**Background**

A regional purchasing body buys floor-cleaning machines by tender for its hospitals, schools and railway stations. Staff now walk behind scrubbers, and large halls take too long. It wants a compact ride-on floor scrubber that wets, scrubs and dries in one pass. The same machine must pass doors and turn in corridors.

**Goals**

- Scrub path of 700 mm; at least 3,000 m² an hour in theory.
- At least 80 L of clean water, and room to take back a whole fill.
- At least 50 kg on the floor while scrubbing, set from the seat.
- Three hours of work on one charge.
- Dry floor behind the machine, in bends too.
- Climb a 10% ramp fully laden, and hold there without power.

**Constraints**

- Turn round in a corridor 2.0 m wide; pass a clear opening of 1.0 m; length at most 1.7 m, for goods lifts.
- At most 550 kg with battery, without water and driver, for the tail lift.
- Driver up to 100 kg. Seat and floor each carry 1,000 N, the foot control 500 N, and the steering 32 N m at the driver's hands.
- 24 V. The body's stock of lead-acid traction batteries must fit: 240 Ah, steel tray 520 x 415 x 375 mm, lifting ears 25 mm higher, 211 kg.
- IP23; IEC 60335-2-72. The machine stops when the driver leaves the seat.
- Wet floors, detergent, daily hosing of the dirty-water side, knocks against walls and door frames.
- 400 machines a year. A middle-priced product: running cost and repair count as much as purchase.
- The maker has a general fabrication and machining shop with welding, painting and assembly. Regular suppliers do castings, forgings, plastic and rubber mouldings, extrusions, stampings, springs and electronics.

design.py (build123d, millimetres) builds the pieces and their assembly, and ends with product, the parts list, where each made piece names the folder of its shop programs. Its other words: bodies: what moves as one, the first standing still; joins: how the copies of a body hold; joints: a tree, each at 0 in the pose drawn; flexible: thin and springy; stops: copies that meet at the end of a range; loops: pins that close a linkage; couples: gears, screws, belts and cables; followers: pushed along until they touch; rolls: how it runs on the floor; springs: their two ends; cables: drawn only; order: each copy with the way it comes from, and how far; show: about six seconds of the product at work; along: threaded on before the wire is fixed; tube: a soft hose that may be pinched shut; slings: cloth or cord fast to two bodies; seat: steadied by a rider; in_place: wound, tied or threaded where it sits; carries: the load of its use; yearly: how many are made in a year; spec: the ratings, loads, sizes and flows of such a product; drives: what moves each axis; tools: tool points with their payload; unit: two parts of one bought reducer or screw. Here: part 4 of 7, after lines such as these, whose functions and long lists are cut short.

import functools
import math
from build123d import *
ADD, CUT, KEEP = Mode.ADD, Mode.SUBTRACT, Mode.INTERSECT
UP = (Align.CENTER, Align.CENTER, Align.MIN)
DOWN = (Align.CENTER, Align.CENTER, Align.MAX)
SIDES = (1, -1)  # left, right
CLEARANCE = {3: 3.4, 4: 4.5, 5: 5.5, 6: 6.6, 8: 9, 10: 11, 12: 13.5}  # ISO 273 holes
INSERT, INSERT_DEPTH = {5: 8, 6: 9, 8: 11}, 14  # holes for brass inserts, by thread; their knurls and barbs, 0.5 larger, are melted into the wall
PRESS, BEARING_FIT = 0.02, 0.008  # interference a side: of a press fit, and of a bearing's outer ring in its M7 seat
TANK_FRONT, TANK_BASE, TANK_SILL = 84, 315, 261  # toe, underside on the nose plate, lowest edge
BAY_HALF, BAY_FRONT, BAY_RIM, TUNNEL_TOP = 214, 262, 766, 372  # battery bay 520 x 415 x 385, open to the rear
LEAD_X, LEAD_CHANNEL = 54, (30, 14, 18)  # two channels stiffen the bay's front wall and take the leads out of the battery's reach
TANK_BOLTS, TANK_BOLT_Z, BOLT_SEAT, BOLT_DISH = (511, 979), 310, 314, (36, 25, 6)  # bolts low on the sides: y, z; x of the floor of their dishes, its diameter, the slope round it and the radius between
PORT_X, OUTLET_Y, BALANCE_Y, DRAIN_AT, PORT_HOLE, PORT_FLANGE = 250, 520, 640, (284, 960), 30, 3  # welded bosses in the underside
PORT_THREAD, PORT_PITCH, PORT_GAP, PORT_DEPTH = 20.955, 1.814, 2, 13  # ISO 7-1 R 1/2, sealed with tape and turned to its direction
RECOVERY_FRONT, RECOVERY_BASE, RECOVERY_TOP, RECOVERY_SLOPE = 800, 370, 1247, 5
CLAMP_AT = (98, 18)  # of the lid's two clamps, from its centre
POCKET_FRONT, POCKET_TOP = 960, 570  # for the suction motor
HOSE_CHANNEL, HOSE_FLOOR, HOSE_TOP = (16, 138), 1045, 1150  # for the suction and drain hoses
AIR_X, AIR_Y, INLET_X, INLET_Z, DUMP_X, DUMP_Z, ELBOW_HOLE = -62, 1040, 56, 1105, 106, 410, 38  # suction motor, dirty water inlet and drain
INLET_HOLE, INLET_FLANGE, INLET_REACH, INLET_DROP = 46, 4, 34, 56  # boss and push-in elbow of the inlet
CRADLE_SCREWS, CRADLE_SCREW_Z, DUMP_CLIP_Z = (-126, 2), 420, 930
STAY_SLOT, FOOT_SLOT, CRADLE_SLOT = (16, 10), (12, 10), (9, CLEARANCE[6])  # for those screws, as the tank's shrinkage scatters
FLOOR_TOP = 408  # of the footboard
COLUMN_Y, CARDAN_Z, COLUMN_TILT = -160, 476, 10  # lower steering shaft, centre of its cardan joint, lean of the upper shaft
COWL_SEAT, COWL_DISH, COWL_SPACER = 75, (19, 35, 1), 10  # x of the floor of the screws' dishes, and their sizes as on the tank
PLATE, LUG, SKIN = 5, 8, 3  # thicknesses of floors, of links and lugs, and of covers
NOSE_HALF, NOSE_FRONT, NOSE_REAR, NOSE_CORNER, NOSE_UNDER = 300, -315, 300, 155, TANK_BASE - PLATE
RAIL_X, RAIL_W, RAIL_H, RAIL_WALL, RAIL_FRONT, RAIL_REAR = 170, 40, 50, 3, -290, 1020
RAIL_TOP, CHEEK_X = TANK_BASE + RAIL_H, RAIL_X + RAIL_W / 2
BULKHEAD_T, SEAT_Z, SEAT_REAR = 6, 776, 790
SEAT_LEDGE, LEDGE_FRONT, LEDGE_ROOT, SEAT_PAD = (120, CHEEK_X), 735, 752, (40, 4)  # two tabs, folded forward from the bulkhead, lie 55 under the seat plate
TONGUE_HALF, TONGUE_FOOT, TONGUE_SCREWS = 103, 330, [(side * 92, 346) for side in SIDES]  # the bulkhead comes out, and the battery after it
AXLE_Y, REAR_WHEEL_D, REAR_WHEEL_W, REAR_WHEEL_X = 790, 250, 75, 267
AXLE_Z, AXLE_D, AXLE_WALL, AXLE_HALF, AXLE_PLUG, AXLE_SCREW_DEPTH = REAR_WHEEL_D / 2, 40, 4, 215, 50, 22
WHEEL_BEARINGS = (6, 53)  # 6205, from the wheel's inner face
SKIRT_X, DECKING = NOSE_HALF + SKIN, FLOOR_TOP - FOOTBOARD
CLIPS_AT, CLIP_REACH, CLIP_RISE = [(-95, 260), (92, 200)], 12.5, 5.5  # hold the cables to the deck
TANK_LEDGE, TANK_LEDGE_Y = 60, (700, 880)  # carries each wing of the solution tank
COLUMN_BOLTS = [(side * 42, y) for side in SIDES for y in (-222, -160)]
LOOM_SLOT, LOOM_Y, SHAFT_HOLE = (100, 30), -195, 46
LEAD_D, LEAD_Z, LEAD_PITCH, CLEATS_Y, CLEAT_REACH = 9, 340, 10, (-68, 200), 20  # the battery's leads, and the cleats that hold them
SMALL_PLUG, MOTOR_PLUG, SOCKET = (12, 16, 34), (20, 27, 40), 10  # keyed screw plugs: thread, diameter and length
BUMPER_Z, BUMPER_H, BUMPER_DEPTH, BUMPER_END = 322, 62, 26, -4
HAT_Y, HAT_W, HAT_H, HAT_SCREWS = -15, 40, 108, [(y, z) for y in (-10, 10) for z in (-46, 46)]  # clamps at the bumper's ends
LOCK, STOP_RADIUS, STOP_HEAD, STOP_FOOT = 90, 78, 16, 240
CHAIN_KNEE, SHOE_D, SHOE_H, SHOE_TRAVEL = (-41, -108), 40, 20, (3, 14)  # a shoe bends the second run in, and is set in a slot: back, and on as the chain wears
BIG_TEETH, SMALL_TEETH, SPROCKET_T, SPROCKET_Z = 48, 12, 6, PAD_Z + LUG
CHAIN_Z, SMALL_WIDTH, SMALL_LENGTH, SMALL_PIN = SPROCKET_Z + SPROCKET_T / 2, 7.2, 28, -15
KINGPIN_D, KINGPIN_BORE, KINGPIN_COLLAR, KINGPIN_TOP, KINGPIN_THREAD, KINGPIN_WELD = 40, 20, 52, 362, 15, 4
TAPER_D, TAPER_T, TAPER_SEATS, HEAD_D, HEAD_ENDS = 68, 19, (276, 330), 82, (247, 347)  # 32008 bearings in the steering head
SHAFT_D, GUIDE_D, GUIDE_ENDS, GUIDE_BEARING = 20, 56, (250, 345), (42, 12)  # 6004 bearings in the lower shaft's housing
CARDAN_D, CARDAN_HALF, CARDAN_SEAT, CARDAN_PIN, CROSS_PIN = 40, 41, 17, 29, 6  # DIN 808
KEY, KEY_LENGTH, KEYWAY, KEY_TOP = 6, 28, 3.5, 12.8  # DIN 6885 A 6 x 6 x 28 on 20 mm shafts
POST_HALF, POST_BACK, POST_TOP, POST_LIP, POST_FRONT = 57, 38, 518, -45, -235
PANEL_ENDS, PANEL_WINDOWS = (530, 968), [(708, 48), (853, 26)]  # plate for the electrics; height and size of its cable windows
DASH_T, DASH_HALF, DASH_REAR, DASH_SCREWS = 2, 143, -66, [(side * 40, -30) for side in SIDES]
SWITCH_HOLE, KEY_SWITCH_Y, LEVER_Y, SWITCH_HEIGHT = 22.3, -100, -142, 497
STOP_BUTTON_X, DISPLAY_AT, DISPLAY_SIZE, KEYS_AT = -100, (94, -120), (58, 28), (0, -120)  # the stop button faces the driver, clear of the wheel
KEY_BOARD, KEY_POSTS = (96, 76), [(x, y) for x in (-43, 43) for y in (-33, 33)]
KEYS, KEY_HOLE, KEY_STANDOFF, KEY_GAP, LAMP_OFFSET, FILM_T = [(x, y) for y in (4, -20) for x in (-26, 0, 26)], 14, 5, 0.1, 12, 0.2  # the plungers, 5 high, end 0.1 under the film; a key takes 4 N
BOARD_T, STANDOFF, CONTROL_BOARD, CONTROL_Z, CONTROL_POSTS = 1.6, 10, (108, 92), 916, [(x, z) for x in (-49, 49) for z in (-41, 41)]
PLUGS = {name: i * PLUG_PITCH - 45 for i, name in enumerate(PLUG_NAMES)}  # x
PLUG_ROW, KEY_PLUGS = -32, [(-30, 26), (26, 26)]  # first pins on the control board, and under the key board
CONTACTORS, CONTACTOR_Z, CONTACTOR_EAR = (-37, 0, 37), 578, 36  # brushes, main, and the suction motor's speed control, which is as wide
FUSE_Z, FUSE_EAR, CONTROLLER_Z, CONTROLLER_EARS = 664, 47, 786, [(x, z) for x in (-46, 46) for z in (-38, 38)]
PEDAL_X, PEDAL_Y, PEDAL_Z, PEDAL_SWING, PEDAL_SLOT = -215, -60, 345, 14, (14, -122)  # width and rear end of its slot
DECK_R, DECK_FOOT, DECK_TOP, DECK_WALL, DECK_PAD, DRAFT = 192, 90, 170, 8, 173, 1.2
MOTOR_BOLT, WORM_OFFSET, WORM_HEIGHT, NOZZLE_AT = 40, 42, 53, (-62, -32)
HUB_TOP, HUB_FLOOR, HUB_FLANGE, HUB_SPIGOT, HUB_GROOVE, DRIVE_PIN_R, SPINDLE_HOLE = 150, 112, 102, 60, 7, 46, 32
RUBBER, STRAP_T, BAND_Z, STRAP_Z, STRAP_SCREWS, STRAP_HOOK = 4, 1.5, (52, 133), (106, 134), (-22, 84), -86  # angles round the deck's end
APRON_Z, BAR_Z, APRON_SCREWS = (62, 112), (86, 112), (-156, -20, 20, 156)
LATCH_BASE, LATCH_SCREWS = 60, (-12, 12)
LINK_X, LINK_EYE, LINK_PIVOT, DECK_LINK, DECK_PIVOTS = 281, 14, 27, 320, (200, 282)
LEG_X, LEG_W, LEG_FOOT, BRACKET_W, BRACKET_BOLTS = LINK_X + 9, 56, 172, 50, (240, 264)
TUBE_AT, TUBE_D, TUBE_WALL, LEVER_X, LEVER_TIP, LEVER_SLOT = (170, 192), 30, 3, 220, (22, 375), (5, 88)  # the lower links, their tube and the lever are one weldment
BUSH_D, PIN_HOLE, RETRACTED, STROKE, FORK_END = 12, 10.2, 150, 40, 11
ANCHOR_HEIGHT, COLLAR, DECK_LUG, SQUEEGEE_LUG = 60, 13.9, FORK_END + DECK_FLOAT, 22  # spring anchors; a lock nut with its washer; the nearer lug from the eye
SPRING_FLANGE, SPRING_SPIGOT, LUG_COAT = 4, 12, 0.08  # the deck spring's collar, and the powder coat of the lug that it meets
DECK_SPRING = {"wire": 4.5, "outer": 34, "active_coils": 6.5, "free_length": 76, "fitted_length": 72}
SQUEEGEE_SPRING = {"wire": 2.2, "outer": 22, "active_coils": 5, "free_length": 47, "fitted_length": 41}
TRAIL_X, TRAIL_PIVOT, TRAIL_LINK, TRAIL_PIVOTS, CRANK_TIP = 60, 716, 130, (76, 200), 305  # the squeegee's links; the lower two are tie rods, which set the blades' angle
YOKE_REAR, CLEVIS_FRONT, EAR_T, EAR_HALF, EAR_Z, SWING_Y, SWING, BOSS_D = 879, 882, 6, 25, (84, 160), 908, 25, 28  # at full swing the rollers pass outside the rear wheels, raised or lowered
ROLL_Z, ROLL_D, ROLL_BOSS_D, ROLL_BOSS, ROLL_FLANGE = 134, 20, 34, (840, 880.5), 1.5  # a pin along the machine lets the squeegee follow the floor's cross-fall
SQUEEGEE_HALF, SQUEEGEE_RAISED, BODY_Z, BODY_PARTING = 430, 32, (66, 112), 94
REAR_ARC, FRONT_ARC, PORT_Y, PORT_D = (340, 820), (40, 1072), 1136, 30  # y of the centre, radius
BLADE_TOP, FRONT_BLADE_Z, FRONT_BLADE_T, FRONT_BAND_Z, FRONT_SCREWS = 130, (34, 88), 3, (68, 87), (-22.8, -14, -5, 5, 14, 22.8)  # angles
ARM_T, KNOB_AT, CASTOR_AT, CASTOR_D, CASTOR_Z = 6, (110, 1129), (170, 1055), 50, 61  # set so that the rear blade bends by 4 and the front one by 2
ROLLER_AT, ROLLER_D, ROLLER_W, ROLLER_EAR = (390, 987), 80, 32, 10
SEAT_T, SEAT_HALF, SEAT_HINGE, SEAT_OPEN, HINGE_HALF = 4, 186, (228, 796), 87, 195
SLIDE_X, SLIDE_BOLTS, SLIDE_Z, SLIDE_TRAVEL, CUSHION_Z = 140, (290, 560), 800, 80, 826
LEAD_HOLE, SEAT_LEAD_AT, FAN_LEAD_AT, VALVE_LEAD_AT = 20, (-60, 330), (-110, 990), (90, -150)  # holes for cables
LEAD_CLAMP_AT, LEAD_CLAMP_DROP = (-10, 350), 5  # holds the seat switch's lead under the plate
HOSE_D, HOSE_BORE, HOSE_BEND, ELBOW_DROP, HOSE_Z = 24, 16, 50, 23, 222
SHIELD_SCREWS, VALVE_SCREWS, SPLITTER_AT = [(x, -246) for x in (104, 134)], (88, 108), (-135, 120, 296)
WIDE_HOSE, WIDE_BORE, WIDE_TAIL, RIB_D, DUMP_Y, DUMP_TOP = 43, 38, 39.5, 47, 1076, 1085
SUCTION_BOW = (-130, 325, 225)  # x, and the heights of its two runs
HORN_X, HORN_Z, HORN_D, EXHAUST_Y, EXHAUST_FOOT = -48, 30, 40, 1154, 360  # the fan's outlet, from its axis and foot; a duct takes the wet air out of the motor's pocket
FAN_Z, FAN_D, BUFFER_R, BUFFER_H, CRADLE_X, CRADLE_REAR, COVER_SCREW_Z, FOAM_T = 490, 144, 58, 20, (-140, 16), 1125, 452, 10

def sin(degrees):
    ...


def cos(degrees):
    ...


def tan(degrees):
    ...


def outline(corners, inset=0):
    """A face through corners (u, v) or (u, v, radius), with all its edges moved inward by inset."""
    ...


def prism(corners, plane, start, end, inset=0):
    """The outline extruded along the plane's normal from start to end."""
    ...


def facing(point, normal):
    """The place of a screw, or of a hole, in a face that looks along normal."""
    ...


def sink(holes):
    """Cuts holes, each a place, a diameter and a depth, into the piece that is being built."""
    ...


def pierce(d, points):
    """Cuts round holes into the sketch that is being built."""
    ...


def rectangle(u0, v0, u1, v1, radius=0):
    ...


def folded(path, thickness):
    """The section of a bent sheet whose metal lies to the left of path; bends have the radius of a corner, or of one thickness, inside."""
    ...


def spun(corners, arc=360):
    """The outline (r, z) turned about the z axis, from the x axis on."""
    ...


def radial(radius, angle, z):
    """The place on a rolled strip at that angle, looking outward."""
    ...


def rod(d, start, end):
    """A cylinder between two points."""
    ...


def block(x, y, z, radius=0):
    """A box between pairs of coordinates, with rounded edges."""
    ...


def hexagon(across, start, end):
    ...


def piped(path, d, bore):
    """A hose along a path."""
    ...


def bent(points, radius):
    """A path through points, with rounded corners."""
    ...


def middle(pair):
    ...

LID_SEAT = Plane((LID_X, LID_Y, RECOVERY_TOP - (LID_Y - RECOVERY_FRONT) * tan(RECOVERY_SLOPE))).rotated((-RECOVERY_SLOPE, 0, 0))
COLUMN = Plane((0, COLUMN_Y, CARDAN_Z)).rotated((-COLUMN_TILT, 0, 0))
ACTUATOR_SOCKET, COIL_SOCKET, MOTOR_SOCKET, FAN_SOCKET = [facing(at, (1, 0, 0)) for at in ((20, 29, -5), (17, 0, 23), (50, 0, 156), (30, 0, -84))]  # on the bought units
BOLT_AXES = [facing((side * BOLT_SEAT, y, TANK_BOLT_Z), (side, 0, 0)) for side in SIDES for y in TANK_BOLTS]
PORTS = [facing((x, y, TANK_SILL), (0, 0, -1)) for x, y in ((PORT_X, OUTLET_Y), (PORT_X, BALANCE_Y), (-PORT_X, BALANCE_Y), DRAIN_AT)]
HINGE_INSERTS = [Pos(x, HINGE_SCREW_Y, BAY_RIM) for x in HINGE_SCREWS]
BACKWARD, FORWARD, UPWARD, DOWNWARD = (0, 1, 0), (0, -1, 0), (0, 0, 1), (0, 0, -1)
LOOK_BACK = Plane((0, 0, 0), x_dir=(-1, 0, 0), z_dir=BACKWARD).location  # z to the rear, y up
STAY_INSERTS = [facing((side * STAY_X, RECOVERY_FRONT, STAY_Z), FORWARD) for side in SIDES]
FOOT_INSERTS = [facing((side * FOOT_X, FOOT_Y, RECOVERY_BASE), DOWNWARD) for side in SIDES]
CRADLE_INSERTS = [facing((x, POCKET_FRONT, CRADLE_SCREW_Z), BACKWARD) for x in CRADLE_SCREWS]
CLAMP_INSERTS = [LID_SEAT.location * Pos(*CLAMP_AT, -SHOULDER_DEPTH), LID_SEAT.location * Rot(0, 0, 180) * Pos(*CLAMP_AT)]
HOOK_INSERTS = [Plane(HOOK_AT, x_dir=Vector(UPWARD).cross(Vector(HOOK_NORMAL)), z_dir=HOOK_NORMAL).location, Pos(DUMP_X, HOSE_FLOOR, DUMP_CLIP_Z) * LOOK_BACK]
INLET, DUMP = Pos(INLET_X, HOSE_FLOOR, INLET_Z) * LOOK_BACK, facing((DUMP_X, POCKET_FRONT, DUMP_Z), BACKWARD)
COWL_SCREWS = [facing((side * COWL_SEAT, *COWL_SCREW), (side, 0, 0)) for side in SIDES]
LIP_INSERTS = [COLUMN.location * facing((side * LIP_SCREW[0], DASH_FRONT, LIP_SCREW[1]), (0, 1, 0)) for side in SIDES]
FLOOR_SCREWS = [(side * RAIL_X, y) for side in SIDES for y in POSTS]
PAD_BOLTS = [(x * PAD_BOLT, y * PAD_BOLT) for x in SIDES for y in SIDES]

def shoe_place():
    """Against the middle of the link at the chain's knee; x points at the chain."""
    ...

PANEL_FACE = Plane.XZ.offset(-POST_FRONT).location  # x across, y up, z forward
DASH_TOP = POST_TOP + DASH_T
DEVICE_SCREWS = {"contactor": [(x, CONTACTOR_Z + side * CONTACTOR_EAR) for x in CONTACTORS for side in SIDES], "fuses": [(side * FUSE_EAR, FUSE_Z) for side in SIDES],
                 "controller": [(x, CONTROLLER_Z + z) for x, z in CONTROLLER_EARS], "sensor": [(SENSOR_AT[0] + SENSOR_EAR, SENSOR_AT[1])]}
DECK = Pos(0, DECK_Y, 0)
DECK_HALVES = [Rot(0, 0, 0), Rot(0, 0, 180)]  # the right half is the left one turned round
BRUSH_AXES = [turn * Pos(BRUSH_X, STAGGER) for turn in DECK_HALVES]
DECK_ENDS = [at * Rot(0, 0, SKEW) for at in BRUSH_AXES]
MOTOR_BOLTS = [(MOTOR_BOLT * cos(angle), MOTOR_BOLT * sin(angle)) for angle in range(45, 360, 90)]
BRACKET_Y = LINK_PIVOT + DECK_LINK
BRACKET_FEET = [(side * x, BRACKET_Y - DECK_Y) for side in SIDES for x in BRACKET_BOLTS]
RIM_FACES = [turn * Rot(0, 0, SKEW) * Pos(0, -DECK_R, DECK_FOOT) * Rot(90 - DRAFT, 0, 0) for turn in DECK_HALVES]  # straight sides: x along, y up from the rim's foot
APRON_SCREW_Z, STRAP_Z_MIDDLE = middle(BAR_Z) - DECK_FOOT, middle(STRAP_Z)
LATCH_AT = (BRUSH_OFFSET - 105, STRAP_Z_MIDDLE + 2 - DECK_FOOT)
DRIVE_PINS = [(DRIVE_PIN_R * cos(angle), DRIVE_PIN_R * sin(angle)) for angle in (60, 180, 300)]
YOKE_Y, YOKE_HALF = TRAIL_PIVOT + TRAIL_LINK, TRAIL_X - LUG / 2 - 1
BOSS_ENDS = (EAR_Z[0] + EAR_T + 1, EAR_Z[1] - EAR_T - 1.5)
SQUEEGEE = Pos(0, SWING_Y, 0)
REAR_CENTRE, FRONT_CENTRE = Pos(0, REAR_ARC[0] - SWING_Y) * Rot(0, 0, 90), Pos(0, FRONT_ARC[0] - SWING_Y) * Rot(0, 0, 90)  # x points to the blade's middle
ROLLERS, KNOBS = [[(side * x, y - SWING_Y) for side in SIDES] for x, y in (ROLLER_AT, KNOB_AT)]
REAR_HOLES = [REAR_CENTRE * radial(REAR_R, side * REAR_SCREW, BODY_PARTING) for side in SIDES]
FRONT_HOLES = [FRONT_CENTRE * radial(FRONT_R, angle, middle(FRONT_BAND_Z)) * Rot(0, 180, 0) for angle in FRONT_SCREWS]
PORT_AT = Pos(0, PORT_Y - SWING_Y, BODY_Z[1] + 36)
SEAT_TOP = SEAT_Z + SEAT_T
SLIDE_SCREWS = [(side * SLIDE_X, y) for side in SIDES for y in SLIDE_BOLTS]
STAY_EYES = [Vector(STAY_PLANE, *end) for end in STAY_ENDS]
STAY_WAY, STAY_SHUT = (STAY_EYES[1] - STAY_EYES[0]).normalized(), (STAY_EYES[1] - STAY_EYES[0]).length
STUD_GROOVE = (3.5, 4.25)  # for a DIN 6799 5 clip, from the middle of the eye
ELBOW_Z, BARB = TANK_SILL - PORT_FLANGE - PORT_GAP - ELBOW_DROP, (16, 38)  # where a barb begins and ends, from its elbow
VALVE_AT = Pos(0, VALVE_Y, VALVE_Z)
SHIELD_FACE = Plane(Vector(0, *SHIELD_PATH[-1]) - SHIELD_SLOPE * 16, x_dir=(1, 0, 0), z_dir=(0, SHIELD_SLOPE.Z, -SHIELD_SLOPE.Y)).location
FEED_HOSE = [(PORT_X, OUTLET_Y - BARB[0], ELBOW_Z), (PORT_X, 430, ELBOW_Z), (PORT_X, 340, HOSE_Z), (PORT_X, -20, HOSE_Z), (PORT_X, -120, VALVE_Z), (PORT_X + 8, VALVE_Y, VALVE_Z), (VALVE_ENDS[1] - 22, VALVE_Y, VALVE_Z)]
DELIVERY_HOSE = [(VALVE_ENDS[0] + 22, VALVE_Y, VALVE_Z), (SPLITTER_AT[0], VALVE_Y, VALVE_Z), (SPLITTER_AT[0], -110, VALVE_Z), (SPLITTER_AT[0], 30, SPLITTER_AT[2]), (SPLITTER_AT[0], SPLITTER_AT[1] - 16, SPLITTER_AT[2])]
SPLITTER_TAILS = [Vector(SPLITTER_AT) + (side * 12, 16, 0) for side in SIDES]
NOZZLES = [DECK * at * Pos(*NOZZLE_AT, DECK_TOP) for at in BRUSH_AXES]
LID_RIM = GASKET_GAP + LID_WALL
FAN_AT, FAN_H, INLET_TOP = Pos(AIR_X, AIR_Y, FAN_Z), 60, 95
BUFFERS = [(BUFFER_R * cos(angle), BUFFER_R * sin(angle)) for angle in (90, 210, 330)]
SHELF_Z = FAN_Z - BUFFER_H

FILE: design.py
def make_suction_rotor():
    """Commutator, armature and two vaned impellers."""
    with BuildPart() as rotor:
        add(spun([(0, -92), (4, -92), (4, -80), (11, -80), (11, -62), (24, -56), (24, -12), (4, -12), (4, 48), (0, 48)]))
        for z in (18, 38):
            add(rod(124, (0, 0, z), (0, 0, z + 1.5)))
            add([block((18, 58), (8, 9), (z + 1, z + 10)).rotate(Axis.Z, angle) for angle in range(0, 360, 40)])
    return rotor.part


def make_rubber_buffer():
    with BuildPart() as buffer:
        add([rod(20, (0, 0, 0), (0, 0, BUFFER_H)), rod(6, (0, 0, BUFFER_H), (0, 0, BUFFER_H + 10))])
        sink([(facing((0, 0, 0), DOWNWARD), 6, 8)])
    return buffer.part


COVER_SCREWS = [facing((AIR_X + side * 45, CRADLE_REAR, COVER_SCREW_Z), BACKWARD) for side in SIDES]


def make_motor_cradle():
    path = [(CRADLE_REAR, COVER_SCREW_Z - 14), (CRADLE_REAR, SHELF_Z), (POCKET_FRONT, SHELF_Z), (POCKET_FRONT, CRADLE_SCREW_Z - 16)]
    with BuildPart() as cradle:
        add(prism(folded(path, SKIN), Plane.YZ, *CRADLE_X))
        shelf = Pos(AIR_X, AIR_Y, SHELF_Z)
        sink([(shelf, 94, SKIN), *[(shelf * Pos(*at), CLEARANCE[6], SKIN) for at in BUFFERS]])
        sink([(at, CLEARANCE[5], SKIN) for at in COVER_SCREWS])
        with BuildSketch(Plane.XZ.offset(-POCKET_FRONT)):
            with Locations(*[(x, CRADLE_SCREW_Z) for x in CRADLE_SCREWS]):
                SlotOverall(*CRADLE_SLOT)
        extrude(amount=-SKIN, mode=CUT)
    return cradle.part


def make_motor_cover():
    """Seen from behind, about the motor's axis; the motor's cooling air passes its slots, and the exhaust its round hole."""
    with BuildPart() as cover:
        with BuildSketch():
            add(outline(rectangle(-80, RECOVERY_BASE + 8, 80, POCKET_TOP - 10, 12)))
            pierce(CLEARANCE[5], [(at.position.X - AIR_X, COVER_SCREW_Z) for at in COVER_SCREWS])
            pierce(HORN_D + 10, [(-HORN_X, FAN_Z + HORN_Z)])
            with Locations((0, RECOVERY_BASE + 40)):
                with GridLocations(14, 1, 10, 1):
                    SlotOverall(44, 7, rotation=90, mode=CUT)
        extrude(amount=STRAP_T)
    return cover.part


def make_cover_foam():
    with BuildPart() as foam:
        with BuildSketch():
            RectangleRounded(92, 76, 8)
        extrude(amount=FOAM_T)
    return foam.part


def make_inlet_boss():
    """Spin-welded into the tank; z points out of it."""
    with BuildPart() as boss:
        add(spun([(ELBOW_HOLE / 2, -12), (INLET_HOLE / 2, -12), (INLET_HOLE / 2, 0), (INLET_HOLE / 2 + 5, 0), (INLET_HOLE / 2 + 5, INLET_FLANGE), (ELBOW_HOLE / 2, INLET_FLANGE)]))
    return boss.part


def make_inlet_elbow():
    """Pushed into its boss; z points out of the tank and the spigot along -y. Its closed end throws the water at the side wall, away from the float."""
    with BuildPart() as elbow:
        add([piped(bent([(0, 0, -46), (0, 0, INLET_REACH), (0, -INLET_DROP, INLET_REACH)], 24), ELBOW_HOLE, 31), spun(rectangle(17, INLET_FLANGE, 23, INLET_FLANGE + 4)), rod(ELBOW_HOLE, (0, 0, -49), (0, 0, -46))])
        add(block((-ELBOW_HOLE, 0), (-13, 13), (-46, -14)), mode=CUT)
    return elbow.part


def make_suction_hose():
    """From the inlet elbow down the tank's back, and in a bow that lets the squeegee sink and swing, to a cuff on its spigot"""
    y, (x, high, low), mouth = HOSE_FLOOR + INLET_REACH, SUCTION_BOW, PORT_AT.position.Z
    cuff = WIDE_BORE / 2 - 1  # stretched by 5% on the spigot
    with BuildPart() as hose:
        add(piped(bent([(INLET_X, y, INLET_Z - INLET_DROP + 28), (INLET_X, y, high), (x, y + 16, high), (x, PORT_Y - 11, low), (0, PORT_Y, low), (0, PORT_Y, mouth)], 45), WIDE_HOSE, WIDE_BORE))
        add(Pos(0, PORT_Y) * spun([(cuff + 0.5, BODY_Z[1]), (24, BODY_Z[1], 1), (24, mouth + 12, 2), (WIDE_BORE / 2 + 1, mouth + 12), (WIDE_BORE / 2 + 1, mouth), (cuff - 0.5, mouth)]))
    return hose.part


def make_dump_spigot():
    with BuildPart() as spigot:
        add(spun([(15.5, -10), (ELBOW_HOLE / 2, -10), (ELBOW_HOLE / 2, 0), (24, 0), (24, 4), (WIDE_TAIL / 2, 4), (WIDE_TAIL / 2, 30), (WIDE_BORE / 2, 34), (15.5, 34)]))
    return spigot.part


def make_dump_hose():
    return piped(bent([(0, POCKET_FRONT + 4, DUMP_Z), (0, DUMP_Y, DUMP_Z), (0, DUMP_Y, DUMP_TOP)], 70), WIDE_HOSE, WIDE_BORE)


def make_dump_plug():
    with BuildPart() as plug:
        add([spun([(0, -24), (WIDE_TAIL / 2, -24, 2), (WIDE_TAIL / 2, 0), (24, 0), (24, 10, 3), (0, 10)]), block((-16, 16), (-4, 4), (8, 26), 3)])
    return plug.part


def make_dump_clip():
    """On the channel's floor; its jaws spring round the hose, which runs along y."""
    centre = DUMP_Y - HOSE_FLOOR
    with BuildPart() as clip:
        add([rod(WIDE_HOSE + 5, (0, -9, centre), (0, 9, centre)), block((-9, 9), (-9, 9), (0, 12))])
        add([rod(WIDE_HOSE, (0, -9, centre), (0, 9, centre)), block((-18, 18), (-9, 9), (centre, 80))], mode=CUT)
        sink([(Pos(0, 0, 14), CLEARANCE[5], 14), (Pos(0, 0, 14), 11, 10)])
    return clip.part


def make_hook():
    """z points out of the tank, y up."""
    with BuildPart() as hook:
        add(prism(folded([(44, 0), (-18, 0), (-18, 20), (-6, 24)][::-1], 3), Plane.YZ, -7, 7))
        sink([(Pos(0, 0, 3), CLEARANCE[5], 3)])
    return hook.part


# ---------------------------------------------------------------- standard parts
HEADS = {"ISO7380": {3: (5.7, 1.65, 2), 4: (7.6, 2.2, 2.5), 5: (9.5, 2.75, 3), 6: (10.5, 3.3, 4), 8: (14, 4.4, 5)}, "ISO4762": {5: (8.5, 5, 4), 6: (10, 6, 5), 8: (13, 8, 6), 10: (16, 10, 8)},
         "ISO4017": {8: (13, 5.3, 0), 10: (16, 6.4, 0)}}  # across, height, key
NUTS = {"ISO4035": {8: (13, 4), 10: (16, 5)}, "ISO7040": {8: (13, 9.2), 10: (16, 11.4)}, "DIN929": {5: (10, 4), 6: (11, 5)}}  # across flats, height


@functools.cache
def make_screw(kind, d, length):
    across, height, key = HEADS[kind][d]
    with BuildPart() as screw:
        add(spun([(0, -length), (d / 2 - 0.1 * d, -length), (d / 2, 0.1 * d - length), (d / 2, 0), (0, 0)]))
        if kind == "ISO4017":
            add(hexagon(across, 0, height))
        else:
            crown = [(across / 2, 0.2 * height), (0.36 * across, 0.76 * height, across / 4), (0.6 * key, height)] if kind == "ISO7380" else [(across / 2, height, 0.1 * d)]
            add(spun([(0, 0), (across / 2, 0), *crown, (0, height)]))
            add(hexagon(key, 0.4 * height, height), mode=CUT)
    return screw.part


@functools.cache
def make_nut(kind, d):
    across, height = NUTS[kind][d]
    with BuildPart() as nut:
        add([hexagon(across, 0, min(height, 0.8 * d)), rod(across - 0.4, (0, 0, 0), (0, 0, height))])
        Cylinder(d / 2, 3 * height, mode=CUT)
    return nut.part


@functools.cache
def make_ring(bore, outside, length, start=0):
    """A washer, spacer, insert, seal or bearing ring."""
    with BuildPart() as ring:
        add(spun(rectangle(bore / 2, start, outside / 2, start + length)))
    return ring.part


@functools.cache
def make_dowel(d, length):
    with BuildPart() as dowel:
        Cylinder(d / 2, length, align=UP)
        chamfer(dowel.edges().filter_by(GeomType.CIRCLE), 0.5)
    return dowel.part


@functools.cache
def make_shoulder_screw(d, length, thread_length):
    """ISO 7379, from the foot of its shoulder."""
    head, height = d + 6, d - 3
    with BuildPart() as screw:
        add(spun([(0, -thread_length), (d / 2 - 1, -thread_length), (d / 2 - 1, 0), (d / 2 - 0.01, 0), (d / 2 - 0.01, length), (head / 2, length), (head / 2, length + height, 1), (0, length + height)]))
        add(hexagon(d / 2, length + 3, length + height), mode=CUT)
    return screw.part


@functools.cache
def make_flanged_bush(bore, length, flange):
    with BuildPart() as bush:
        add(spun([(bore / 2 + 0.02, 1 - length), (bore / 2 + 1, 1 - length), (bore / 2 + 1, 0), (bore / 2 + 4, 0), (bore / 2 + 4, flange), (bore / 2 + 0.02, flange)]))
    return bush.part


def make_cable_bush():
    with BuildPart() as bush:
        add(spun([(7.5, -PLATE, 1), (LEAD_HOLE / 2 + PRESS, -PLATE), (LEAD_HOLE / 2 + PRESS, 0), (12, 0), (12, 1.5), (7.5, 1.5, 1)]))
    return bush.part


@functools.cache
def make_clevis_pin():
    with BuildPart() as pin:
        add(spun([(0, -29), (4, -29), (5, -28), (5, -25.35), (4, -25.35), (4, -24.3), (5, -24.3), (5, 0), (8, 0), (8, 3, 1), (0, 3)]))
    return pin.part


@functools.cache
def make_retaining_ring(groove, outside, thickness, gap):
    with BuildPart() as ring:
        add(make_ring(groove, outside, thickness))
        Box(gap, outside, 3 * thickness, align=(Align.CENTER, Align.MAX, Align.CENTER), mode=CUT)
    return ring.part


@functools.cache
def make_key():
    with BuildPart() as key:
        with BuildSketch():
            SlotOverall(KEY_LENGTH, KEY)
        extrude(amount=KEY)
    return key.part


def make_taper_cup():
    with BuildPart() as cup:
        add(spun([(28, 0), (TAPER_D / 2, 0), (TAPER_D / 2, 14.5), (32, 14.5)]))
    return cup.part


def make_taper_cone():
    with BuildPart() as cone:
        add(spun([(KINGPIN_D / 2, 0), (24, 0), (28.4, 1.45), (31.6, 13.05), (25, TAPER_T), (KINGPIN_D / 2, TAPER_T)]))
    return cone.part


def make_lock_nut():
    with BuildPart() as nut:
        add(spun([(KINGPIN_D / 2, 0), (25, 0), (29, 2), (29, 9), (KINGPIN_D / 2, 9)]))
        add([block((26.5, 30), (-3, 3), (0, 9)).rotate(Axis.Z, angle) for angle in range(0, 360, 90)], mode=CUT)
    return nut.part

def make_thumb_screw(length):
    with BuildPart() as screw:
        add([rod(5, (0, 0, -length), (0, 0, 0)), rod(16, (0, 0, 0), (0, 0, 5))])
        sink([(Pos(8.4 * cos(angle), 8.4 * sin(angle), 5), 2, 5) for angle in range(0, 360, 30)])
    return screw.part


def make_lead_clamp():
    """Stuck on at z = 0, round a 4 mm cable that runs along y under it."""
    with BuildPart() as clamp:
        add([block((-10, 10), (-10, 10), (-2, 0)), block((-4, 4), (-5, 5), (-LEAD_CLAMP_DROP - 4, -1))])
        add(rod(4, (0, -5, -LEAD_CLAMP_DROP), (0, 5, -LEAD_CLAMP_DROP)), mode=CUT)
    return clamp.part


def make_cable_clip():
    """Round an 8 mm cable that runs along y."""
    with BuildPart() as clip:
        add([rod(2 * CLIP_RISE - 0.2, (0, -6, CLIP_RISE), (0, 6, CLIP_RISE)), block((0, CLIP_REACH + 6), (-6, 6), (0, 3))])
        add(rod(8, (0, -6, CLIP_RISE), (0, 6, CLIP_RISE)), mode=CUT)
        sink([(Pos(CLIP_REACH, 0, 3), 5.3, 3)])
    return clip.part


def make_lead_cleat():
    """Grips both of the battery's leads, which run along y."""
    rise = LEAD_Z - TANK_BASE
    with BuildPart() as cleat:
        add(prism([(-13, 0), (CLEAT_REACH + 7, 0), (CLEAT_REACH + 7, 3), (13, 3), (13, rise + 8, 6), (-13, rise + 8, 6)], Plane.XZ, -6, 6))
        add([rod(LEAD_D, (side * LEAD_PITCH / 2, -6, rise), (side * LEAD_PITCH / 2, 6, rise)) for side in SIDES], mode=CUT)
        sink([(Pos(CLEAT_REACH, 0, 3), 5.3, 3)])
    return cleat.part


@functools.cache
def make_plug(sizes):
    """On its socket, which stands on z = 0."""
    bore, nut, length = sizes[0] / 2, sizes[1] / 2, sizes[2]
    with BuildPart() as plug:
        add(spun([(bore, 1), (nut, 1), (nut, 15), (nut - 1.5, 16), (nut - 1.5, length - 8), (nut / 2 + 1, length), (0, length), (0, SOCKET), (bore, SOCKET)]))
    return plug.part


def make_cable_tie():
    with BuildPart() as tie:
        add([spun(rectangle(HOSE_D / 2, -2.4, HOSE_D / 2 + 1.2, 2.4)), block((HOSE_D / 2 + 0.5, HOSE_D / 2 + 6), (-3, 3), (-3.5, 3.5), 1)])
    return tie.part


def make_star_knob():
    with BuildPart() as knob:
        add([rod(8, (0, 0, -25), (0, 0, 0)), spun([(0, 0), (7, 0), (7, 12), (20, 16, 2), (20, 26, 4), (0, 26)])])
        sink([(Pos(23 * cos(angle), 23 * sin(angle), 26), 14, 14) for angle in range(0, 360, 60)])
    return knob.part


@functools.cache
def make_insert(d):
    with BuildPart() as insert:
        Cylinder(INSERT[d] / 2 + 2 * PRESS, INSERT_DEPTH, align=DOWN)
        Cylinder(d / 2, INSERT_DEPTH - 1.5, align=DOWN, mode=CUT)
    return insert.part


@functools.cache
def make_panel_nut():
    with BuildPart() as nut:
        add(hexagon(26, 0, 2.5))
        Cylinder(11, 10, mode=CUT)
    return nut.part


@functools.cache
def make_shaft_bush():
    with BuildPart() as bush:
        add(spun([(10.03, -15), (11.5, -15), (11.5, 0), (15, 0), (15, ROLL_FLANGE), (10.03, ROLL_FLANGE)]))
    return bush.part


# ---------------------------------------------------------------- where the copies stand
def raised(places, height):
    return [at * Pos(0, 0, height) for at in places]


def flipped(places):
    return [at * Rot(180, 0, 0) for at in places]


ON_COLUMN, ON_LID, ACROSS = COLUMN.location, LID_SEAT.location, Rot(0, 90, 0)
REAR_WHEELS = [facing((side * REAR_WHEEL_X, AXLE_Y, AXLE_Z), (side, 0, 0)) for side in SIDES]
WHEEL_BEARING_SEATS = [at * Pos(0, 0, z) for at in REAR_WHEELS for z in WHEEL_BEARINGS]
SHAFT_BEARING_SEATS = [Pos(0, COLUMN_Y, GUIDE_ENDS[0]), Pos(0, COLUMN_Y, GUIDE_ENDS[1] - GUIDE_BEARING[1])]
TAPER_PLACES = [Pos(0, 0, TAPER_SEATS[0]) * Rot(180, 0, 0), Pos(0, 0, TAPER_SEATS[1])]
SHOE = shoe_place() * Pos(0, 0, CHAIN_Z - SHOE_H / 2)
SHOE_TOP = shoe_place() * Pos(0, 0, TANK_BASE)
HATS = [Pos(side * SKIRT_X, HAT_Y, BUMPER_Z) * Rot(0, 0, 90 - 90 * side) for side in SIDES]
HAT_HOLES = [at * facing((0, y, z), (1, 0, 0)) for at in HATS for y, z in HAT_SCREWS]
BEAMS = [Pos(0, way * (HEAD_D + LUG) / 2) for way in (-1, 1)]
SIDE_SWITCHES = [ON_COLUMN * Pos(DASH_HALF, y, SWITCH_HEIGHT) * ACROSS for y in (KEY_SWITCH_Y, LEVER_Y)]
STOP_BUTTON, KEY_PAD = ON_COLUMN * Pos(STOP_BUTTON_X, DASH_REAR, SWITCH_HEIGHT) * LOOK_BACK, ON_COLUMN * Pos(*KEYS_AT, DASH_TOP)
KEY_BOARD_AT = KEY_PAD * Pos(0, 0, -KEY_GAP - KEY_STANDOFF - BOARD_T)
CONTROL_AT = PANEL_FACE * Pos(0, CONTROL_Z, STANDOFF - PLATE)
PEDAL = Pos(PEDAL_X, PEDAL_Y, PEDAL_Z)
PEDAL_PIVOT = facing((PEDAL_X + LUG / 2 + 1, PEDAL_Y, PEDAL_Z), (-1, 0, 0))
GEARMOTORS = [DECK * at * Pos(0, 0, DECK_PAD) for at in BRUSH_AXES]
BRUSHES = [DECK * at for at in BRUSH_AXES]
BRUSH_MOTORS = [at * Pos(-60, WORM_OFFSET, WORM_HEIGHT) * Rot(0, -90, 0) for at in GEARMOTORS]
FRONT_PIVOTS, REAR_PIVOTS = [[facing((side * (LEG_X - LUG / 2), y, z), (-side, 0, 0)) for z in DECK_PIVOTS for side in SIDES] for y in (LINK_PIVOT, BRACKET_Y)]
LUG_PIVOTS, YOKE_PIVOTS = [[facing((side * YOKE_HALF, y, z), (side, 0, 0)) for z in TRAIL_PIVOTS for side in SIDES] for y in (TRAIL_PIVOT, YOKE_Y)]
SEAT_PIVOTS = [facing((side * (HINGE_HALF - SEAT_T), *SEAT_HINGE), (-side, 0, 0)) for side in SIDES]
ALONG_ROLL_PIN = facing((0, CLEVIS_FRONT, ROLL_Z), FORWARD)
DECK_ANCHOR = Pos(LEVER_X, LEVER_TIP[0] - RETRACTED, LEVER_TIP[1])
TRAIL_ANCHOR = Pos(TRAIL_X, TRAIL_PIVOT + RETRACTED + STROKE, CRANK_TIP) * Rot(0, 0, 180)
RODS = [DECK_ANCHOR * Pos(0, RETRACTED), TRAIL_ANCHOR * Pos(0, RETRACTED + STROKE)]
ALONG_DECK_BOLT, ALONG_TRAIL_BOLT = DECK_ANCHOR * Rot(90, 0, 0), TRAIL_ANCHOR * Rot(90, 0, 0)  # z runs from the eye to the bolt's end
COLLAR_SEAT = DECK_LUG + LUG + LUG_COAT
DECK_LUGS = (DECK_LUG, COLLAR_SEAT + SPRING_FLANGE + DECK_SPRING["fitted_length"])  # from the eye
TRAIL_SEAT = SQUEEGEE_LUG + LUG + SQUEEGEE_SPRING["fitted_length"]
TRAIL_LUGS = (SQUEEGEE_LUG, TRAIL_SEAT + COLLAR)
FORK_PINS = [at * Pos(side * 12, 0, 0) * Rot(0, side * 90, 0) for at, side in ((DECK_ANCHOR, 1), (RODS[0], 1), (TRAIL_ANCHOR, -1), (RODS[1], -1))]
CASTORS = [Pos(side * CASTOR_AT[0], CASTOR_AT[1], CASTOR_Z) for side in SIDES]
ROLLER_AXLES = [SQUEEGEE * Pos(x, y, BODY_PARTING) for x, y in ROLLERS]
ROLLER_REACH = ROLLER_EAR / 2 + ROLLER_W + 1
ROLLER_SEATS = [at * Pos(0, 0, way * (ROLLER_REACH + ROLLER_EAR / 2) / 2) for at in ROLLER_AXLES for way in SIDES]
BLADE_MIDDLE = SQUEEGEE * REAR_CENTRE * Pos(0, 0, BODY_PARTING)
STAY_STUDS = [facing(eye, (1, 0, 0)) for eye in STAY_EYES]
STAY = Plane(STAY_EYES[1], x_dir=-STAY_WAY, z_dir=(1, 0, 0)).location
SLIDES = Pos(0, SLIDE_BOLTS[0], SLIDE_Z)
PORT_FITTINGS = [Pos(at.position) * Pos(0, 0, -PORT_FLANGE - PORT_GAP) * Rot(0, 0, angle) * Rot(180, 0, 0) for at, angle in zip(PORTS, (-90, 180, 0, 90))]
CLAMP_SEATS = [ON_LID * turn * Pos(*CLAMP_AT, LID_RIM) * Rot(0, 0, math.degrees(math.atan2(*CLAMP_AT[::-1]))) for turn in DECK_HALVES]
COVER_AT = Pos(AIR_X, CRADLE_REAR, 0) * LOOK_BACK
VALVE_COIL = VALVE_AT * Pos(75, 0, 20)
HOSE_ENDS = [(FEED_HOSE[0], FORWARD), (FEED_HOSE[-1], (1, 0, 0)), (DELIVERY_HOSE[0], (-1, 0, 0)), (DELIVERY_HOSE[-1], FORWARD), *[((side * (PORT_X - BARB[0]), BALANCE_Y, ELBOW_Z), (-side, 0, 0)) for side in SIDES]]

PLACES = {
    "Stop lug": [Pos(0, -(STOP_HEAD + LUG) / 2) * turn for turn in DECK_HALVES],
    "Rail": [Pos(side * RAIL_X, RAIL_FRONT, TANK_BASE + RAIL_H / 2) for side in SIDES],
    "Floor post": [Pos(x, y, middle((RAIL_TOP, DECKING))) for x, y in FLOOR_SCREWS],
    "Floor nut": flipped([Pos(x, y, DECKING - RAIL_WALL) for x, y in FLOOR_SCREWS]),
    "Cross beam": BEAMS,
    "Edge trim": [at * turn for at in BEAMS for turn in DECK_HALVES],
    "Leg": [Pos(side * LEG_X, LINK_PIVOT) for side in SIDES],
    "Clamp nut": flipped(raised(HAT_HOLES, -SKIN)),
    "Anchor lug": [DECK_ANCHOR * Pos(0, -y) for y in DECK_LUGS] + [TRAIL_ANCHOR * Pos(0, -y) * Rot(0, 180, 0) for y in TRAIL_LUGS],
    "Cheek": [Pos(side * (CHEEK_X + LUG / 2), 0) for side in SIDES],
    "Trail lug": [Pos(side * (YOKE_HALF - LUG / 2), TRAIL_PIVOT) for side in SIDES],
    "Stub axle": raised(REAR_WHEELS, AXLE_HALF - REAR_WHEEL_X),
    "Tank ledge": [Pos(side * (CHEEK_X + LUG), middle(TANK_LEDGE_Y), TANK_SILL) * Rot(0, 0, 90 - 90 * side) for side in SIDES],
    "Bulkhead screw": [facing((x, RECOVERY_FRONT, z), BACKWARD) for x, z in TONGUE_SCREWS],
    "Seat pad": [Pos(side * middle(SEAT_LEDGE), LEDGE_FRONT + 3 + SEAT_PAD[0] / 2, SEAT_Z - SEAT_PAD[1]) for side in SIDES],
    "Floor screw": [Pos(x, y, FLOOR_TOP) for x, y in FLOOR_SCREWS],
    "Bumper clamp": HATS,
    "Clamp screw": raised(HAT_HOLES, SKIN),
    "Rear tyre": REAR_WHEELS,
    "Rear hub": REAR_WHEELS,
    "Wheel bearing inner ring": WHEEL_BEARING_SEATS,
    "Wheel bearing outer ring": WHEEL_BEARING_SEATS,
    "Wheel spacer": raised(REAR_WHEELS, WHEEL_BEARINGS[0] + 15),
    "Axle washer": raised(REAR_WHEELS, WHEEL_BEARINGS[1] + 15),
    "Axle screw": raised(REAR_WHEELS, WHEEL_BEARINGS[1] + 17.5),
    "Wheel screw": [Pos(x, y, SPROCKET_Z + SPROCKET_T) for x, y in PAD_BOLTS],
    "Taper cup": TAPER_PLACES,
    "Taper cone": TAPER_PLACES,
    "Shaft bearing inner ring": SHAFT_BEARING_SEATS,
    "Shaft bearing outer ring": SHAFT_BEARING_SEATS,
    "Shoe washer": [SHOE * Rot(180, 0, 0), SHOE_TOP],
    "Cardan pin": [facing((0, COLUMN_Y + 20, CARDAN_Z - CARDAN_PIN), FORWARD), ON_COLUMN * facing((0, 20, CARDAN_PIN), FORWARD)],
    "Post side": [Pos(side * (POST_HALF + SKIN / 2), 0) for side in SIDES],
    "Cowl nut": flipped(raised(COWL_SCREWS, POST_HALF - COWL_SEAT)),
    "Column screw": [Pos(x, y, FLOOR_TOP + PLATE) for x, y in COLUMN_BOLTS],
    "Contactor": [PANEL_FACE * Pos(x, CONTACTOR_Z) for x in CONTACTORS[:2]],
    "Device screw": [PANEL_FACE * Pos(x, z, 3) for points in DEVICE_SCREWS.values() for x, z in points],
    "Control standoff": [CONTROL_AT * Pos(x, z, -10) for x, z in CONTROL_POSTS],
    "Control board screw": [CONTROL_AT * Pos(x, z, BOARD_T) for x, z in CONTROL_POSTS],
    "Cowl spacer": raised(COWL_SCREWS, POST_HALF + SKIN - COWL_SEAT),
    "Cowl washer": COWL_SCREWS,
    "Cowl screw": raised(COWL_SCREWS, 1.6),
    "Lip insert": LIP_INSERTS,
    "Dashboard screw": [ON_COLUMN * Pos(x, y, DASH_TOP) for x, y in DASH_SCREWS] + raised(LIP_INSERTS, DASH_T),
    "Panel nut": flipped(raised([*SIDE_SWITCHES, STOP_BUTTON], -DASH_T)),
    "Key standoff": flipped([KEY_PAD * Pos(x, y, -KEY_GAP) for x, y in KEY_POSTS]),
    "Key board screw": flipped([KEY_BOARD_AT * Pos(x, y) for x, y in KEY_POSTS]),
    "Deck bracket": [Pos(side * LEG_X, BRACKET_Y) * Rot(0, 0, 90 - 90 * side) for side in SIDES],
    "Bracket screw": [DECK * Pos(x, y, DECK_PAD + LUG) for x, y in BRACKET_FEET],
    "Brush gearbox": GEARMOTORS,
    "Brush motor": BRUSH_MOTORS,
    "Brush spindle": GEARMOTORS,
    "Gearmotor screw": [at * facing((x, y, DECK_TOP - DECK_WALL), DOWNWARD) for at in BRUSHES for x, y in MOTOR_BOLTS],
    "Hub key": [at * Pos(SHAFT_D / 2 - KEYWAY, 0, middle((HUB_TOP, HUB_FLOOR))) * ACROSS for at in BRUSHES],
    "Brush hub": BRUSHES,
    "Drive pin": [at * Pos(x, y, HUB_FLOOR - 20) for at in BRUSHES for x, y in DRIVE_PINS],
    "Hub washer": flipped(raised(BRUSHES, HUB_FLOOR)),
    "Hub screw": flipped(raised(BRUSHES, HUB_FLOOR - 1.5)),
    "Brush back": BRUSHES,
    "Bristles": BRUSHES,
    "Nozzle": NOZZLES,
    "Splash band": [DECK * at for at in DECK_ENDS],
    "Band strap": [DECK * at for at in DECK_ENDS],
    "Strap screw": [DECK * end * radial(DECK_R + RUBBER + STRAP_T, angle, STRAP_Z_MIDDLE) for end in DECK_ENDS for angle in STRAP_SCREWS],
    "Band latch": [DECK * face * Pos(*LATCH_AT) for face in RIM_FACES],
    "Latch screw": [DECK * face * Pos(LATCH_AT[0] + x, LATCH_AT[1], 2) for face in RIM_FACES for x in LATCH_SCREWS],
    "Apron": [DECK * face for face in RIM_FACES],
    "Apron bar": [DECK * face * Pos(0, 0, RUBBER) for face in RIM_FACES],
    "Apron screw": [DECK * face * Pos(x, APRON_SCREW_Z, RUBBER + SKIN) for face in RIM_FACES for x in APRON_SCREWS],
    "Lower link": [Pos(side * LINK_X, LINK_PIVOT, DECK_PIVOTS[0]) for side in SIDES],
    "Upper link": [Pos(side * LINK_X, LINK_PIVOT, DECK_PIVOTS[1]) for side in SIDES],
    "Link bush": flipped(raised(FRONT_PIVOTS + REAR_PIVOTS, 1)),
    "Leg pivot": FRONT_PIVOTS,
    "Deck pivot": REAR_PIVOTS,
    "Leg nut": flipped(raised(FRONT_PIVOTS[:2], -LUG)),
    "Deck nut": flipped(raised(REAR_PIVOTS, -LUG)),
    "Actuator case": [DECK_ANCHOR, TRAIL_ANCHOR],
    "Actuator rod": RODS,
    "Clevis pin": FORK_PINS,
    "E-clip": raised(FORK_PINS, -25.32),
    "Tie rod": [Pos(side * TRAIL_X, TRAIL_PIVOT, TRAIL_PIVOTS[0]) for side in SIDES],
    "Trail link": [Pos(-TRAIL_X, TRAIL_PIVOT, TRAIL_PIVOTS[1])],
    "Trail bush": flipped(raised(LUG_PIVOTS + YOKE_PIVOTS, 1)),
    "Lug pivot": LUG_PIVOTS,
    "Yoke pivot": YOKE_PIVOTS,
    "Roll bush": [facing((0, y, ROLL_Z), way) for y, way in zip(ROLL_BOSS, (FORWARD, BACKWARD))],
    "Swing bush": [SQUEEGEE * Pos(0, 0, BOSS_ENDS[0]) * Rot(180, 0, 0), SQUEEGEE * Pos(0, 0, BOSS_ENDS[1])],
    "Castor fork": CASTORS,
    "Castor wheel": [at * ACROSS for at in CASTORS],
    "Castor nut": raised(CASTORS, BODY_Z[1] + ARM_T - CASTOR_Z),
    "Star knob": [SQUEEGEE * Pos(x, y, BODY_Z[1] + ARM_T) for x, y in KNOBS],
    "Blade band": [BLADE_MIDDLE, BLADE_MIDDLE * Rot(180, 0, 0)],
    "Band screw": raised([SQUEEGEE * at for at in REAR_HOLES], RUBBER + STRAP_T),
    "Blade screw": raised([SQUEEGEE * at for at in FRONT_HOLES], FRONT_BLADE_T + STRAP_T),
    "Roller": ROLLER_SEATS,
    "Roller sleeve": raised(ROLLER_SEATS, -(ROLLER_W + 1) / 2),
    "Roller washer": [place for at in ROLLER_AXLES for place in (at * Pos(0, 0, ROLLER_REACH), at * Rot(180, 0, 0) * Pos(0, 0, ROLLER_REACH))],
    "Roller bolt": raised(flipped(ROLLER_AXLES), ROLLER_REACH + 2),
    "Roller nut": raised(ROLLER_AXLES, ROLLER_REACH + 2),
    "Tank spacer": raised(BOLT_AXES, CHEEK_X + LUG - BOLT_SEAT),
    "Tank washer": BOLT_AXES,
    "Tank bolt": raised(BOLT_AXES, 1.5),
    "Hinge insert": HINGE_INSERTS,
    "Port boss": PORTS,
    "Tank tap": [PORT_FITTINGS[0], PORT_FITTINGS[3]],
    "Tank elbow": PORT_FITTINGS[1:3],
    "Hose clip": [Plane(Vector(end) + Vector(way) * 12, x_dir=DOWNWARD, z_dir=way).location for end, way in HOSE_ENDS],
    "Small hose clip": [Plane(tail + (0, 11, 0), x_dir=DOWNWARD, z_dir=BACKWARD).location for tail in SPLITTER_TAILS],
    "Shield screw": [facing((x, y, NOSE_UNDER - SKIN), DOWNWARD) for x, y in SHIELD_SCREWS],
    "Valve screw": [SHIELD_FACE * Pos(x, 0) for x in VALVE_SCREWS],
    "Stay insert": STAY_INSERTS + FOOT_INSERTS,
    "Stay screw": raised(STAY_INSERTS, BULKHEAD_T) + raised(FOOT_INSERTS, PLATE),
    "Cradle insert": CRADLE_INSERTS,
    "Small insert": CLAMP_INSERTS + HOOK_INSERTS,
    "Lid clamp": CLAMP_SEATS,
    "Rubber buffer": [FAN_AT * Pos(x, y, -BUFFER_H) for x, y in BUFFERS],
    "Buffer screw": [FAN_AT * facing((x, y, -BUFFER_H - SKIN), DOWNWARD) for x, y in BUFFERS],
    "Cover nut": flipped(raised(COVER_SCREWS, -SKIN)),
    "Cradle screw": raised(CRADLE_INSERTS, SKIN),
    "Cover screw": raised(COVER_SCREWS, STRAP_T),
    "Wide hose clip": [DUMP * Pos(0, 0, 18) * Rot(0, 0, 90), FAN_AT * Pos(0, 0, FAN_H + 18) * Rot(0, 0, 90), Pos(INLET_X, HOSE_FLOOR + INLET_REACH, INLET_Z - INLET_DROP + 12) * Rot(0, 0, 90)],
    "Hook screw": [HOOK_INSERTS[0] * Pos(0, 0, 3), HOOK_INSERTS[1] * Pos(0, 0, 4)],
    "Cable bush": [facing((side * VALVE_LEAD_AT[0], VALVE_LEAD_AT[1], NOSE_UNDER), DOWNWARD) for side in SIDES] + [facing((*FAN_LEAD_AT, RAIL_TOP), DOWNWARD), Pos(*SEAT_LEAD_AT, SEAT_TOP)],
    "Cable clip": [Pos(x, y, TANK_BASE) for x, y in CLIPS_AT],
    "Lead cleat": [Pos(LEAD_X, y, TANK_BASE) for y in CLEATS_Y],
    "Clip screw": [Pos(x + CLIP_REACH, y, TANK_BASE + 3) for x, y in CLIPS_AT] + [Pos(LEAD_X + CLEAT_REACH, y, TANK_BASE + 3) for y in CLEATS_Y],
    "Small plug": [DECK_ANCHOR * ACTUATOR_SOCKET, TRAIL_ANCHOR * ACTUATOR_SOCKET, VALVE_COIL * COIL_SOCKET],
    "Motor plug": [*[at * MOTOR_SOCKET for at in BRUSH_MOTORS], FAN_AT * FAN_SOCKET],
    "Hinge screw": raised(HINGE_INSERTS, SEAT_T),
    "Seat bush": raised(SEAT_PIVOTS, HINGE_HALF - SEAT_HALF),
    "Seat pivot": SEAT_PIVOTS,
    "Seat nut": flipped(raised(SEAT_PIVOTS, -SEAT_T)),
    "Stay clip": raised(STAY_STUDS, STUD_GROOVE[0] + 0.03),
    "Seat spacer": [Pos(x, y, SEAT_TOP) for x, y in SLIDE_SCREWS],
    "Slide screw": [facing((x, y, SEAT_Z), DOWNWARD) for x, y in SLIDE_SCREWS],
}


# ---------------------------------------------------------------- aids for the product's lists
LEFTWARD, RIGHTWARD, ALONG_COLUMN, ALONG_LID = (1, 0, 0), (-1, 0, 0), tuple(COLUMN.z_dir), tuple(LID_SEAT.z_dir)


def xyz(point):
    return [round(v, 6) + 0 for v in (point.position if isinstance(point, Location) else Vector(point))]


def every(*names):
    """All copies of these pieces; a name with a number is one copy."""
    return [copy for name in names for copy in ([name] if name[-1].isdigit() else [f"{name}-{i + 1}" for i in range(len(PLACES.get(name, [0])))])]


def half_of(side, *names):
    """The left (0) or right (1) half of the copies of these pieces."""
    return [copy for copies in map(every, names) for copy in copies[side * len(copies) // 2:(side + 1) * len(copies) // 2]]


def join(kind, hosts, *names):
    """Joins the copies of each piece to the hosts, which share them evenly."""
    hosts = every(*hosts.split(", "))
    return [[copy, hosts[i * len(hosts) // len(copies)], kind] for copies in map(every, names) for i, copy in enumerate(copies)]


def put(way, travel, *names):
    """One step for each of these pieces; pieces in a tuple go in together."""
    return [{"put": every(*name) if isinstance(name, tuple) else [name] if name[0] == "@" else every(name), "from": xyz(way), "travel": travel} for name in names]


def axially(travel, *names):
    """Puts each copy in along its own axis, from the side of its head."""
    steps = {}
    for name in names:
        for copy, at in zip(every(name), PLACES[name]):
            steps.setdefault((name, *xyz(at.z_axis.direction * math.copysign(1, travel))), []).append(copy)
    return [{"put": copies, "from": list(way), "travel": abs(travel)} for (_, *way), copies in steps.items()]


def group(name, first, *steps):
    return [{"group": name, "steps": [{"put": every(*first)}, *[step for more in steps for step in more]]}]


def wheel_bearing(number):
    return tuple(f"Wheel bearing {ring} ring-{number}" for ring in ("inner", "outer"))


def hinge(name, on, at, axis, **more):
    return {"name": name, "type": "hinge", "on": on, "moves": name, "at": xyz(at), "axis": xyz(axis), **more}


def slide(name, on, at, axis, travel, **more):
    return {**hinge(name, on, at, axis, range=travel, **more), "type": "slide"}


def stop(joint, at, *between):
    return {"joint": joint, "at": at, "between": list(between)}


def loop(first, second, at, axis=LEFTWARD):
    return {"between": [first, second], "at": xyz(at), "axis": xyz(axis)}


def cable(d, colour, *way):
    """Along corners that are rounded to 3.5 diameters; a body's name stands before the corners that it holds."""
    body, corners = "chassis", []
    for item in way:
        if isinstance(item, str):
            body = item
        else:
            corners.append((body, Vector(xyz(item))))
    runs = [(b - a).normalized() for (_, a), (_, b) in zip(corners, corners[1:])]
    through = []
    for (body, corner), into, onward in zip(corners, runs[:1] + runs, runs + runs[-1:]):
        leg = 3.5 * d * tan(into.get_angle(onward) / 2)
        through += [[body, xyz(corner - into * leg), xyz(into)], [body, xyz(corner + onward * leg), xyz(onward)]][:2 if leg > 0.01 else 1]
    return {"d": d, "finish": f"{colour} plastic", "through": through}


STUD_Y, STUD_FOOT, STUD_TOP, FUSE_FOOT, FUSE_TOP, CONTROLLER_FOOT = POST_FRONT - 32, CONTACTOR_Z - 34, CONTACTOR_Z + 34, FUSE_Z - 16, FUSE_Z + 16, CONTROLLER_Z - 46
FRONT_ROW, REAR_ROW, LOOM_Z, BAY_GAP = LOOM_Y - 8, LOOM_Y + 5, 356, BAY_FRONT - LEAD_CHANNEL[2] + 7  # two rows in the post's slot, the run under the footboard, and the channels before the battery


def from_board(plug, behind=16):
    """From a plug on the control board's lower edge, back through the window under it."""
    x = PLUGS[plug]
    return [(x, POST_FRONT - 13, CONTROL_Z + PLUG_ROW - 3), (x, POST_FRONT - 13, PANEL_WINDOWS[1][0]), (x, POST_FRONT + behind, PANEL_WINDOWS[1][0])]


def down_the_post(plug, z):
    return [*from_board(plug, FRONT_ROW - POST_FRONT), (PLUGS[plug], FRONT_ROW, z)]


def to_dashboard(plug, *corners):
    return [*from_board(plug, 22), (PLUGS[plug], POST_FRONT + 22, 930), *[ON_COLUMN * Pos(corner) for corner in corners]]


def from_stud(stud, x, z=LOOM_Z):
    """From under a contactor, down through the post's foot."""
    return [(stud, STUD_Y, STUD_FOOT), (stud, STUD_Y, 505), (x, REAR_ROW, 450), (x, REAR_ROW, z)]

def through_clip(number):
    x, y = CLIPS_AT[number]
    return [(x, y + along, TANK_BASE + CLIP_RISE) for along in (-60, 50)]


def coil_link(start, end):
    """A loop under the contactors, between two points given as x and depth from the plate."""
    (x0, y0), (x1, y1) = [(x, POST_FRONT - depth) for x, depth in (start, end)]
    return cable(2, "grey", (x0, y0, CONTACTOR_Z - 28), (x0, y0, STUD_FOOT - 12), (x1, y1, STUD_FOOT - 12), (x1, y1, CONTACTOR_Z - 28))


def from_controller(row):
    return [(row, POST_FRONT - 21, CONTROLLER_FOOT), (row, POST_FRONT - 21, CONTROLLER_FOOT - 14), (row, REAR_ROW, 660), (row, REAR_ROW, LOOM_Z + 8)]
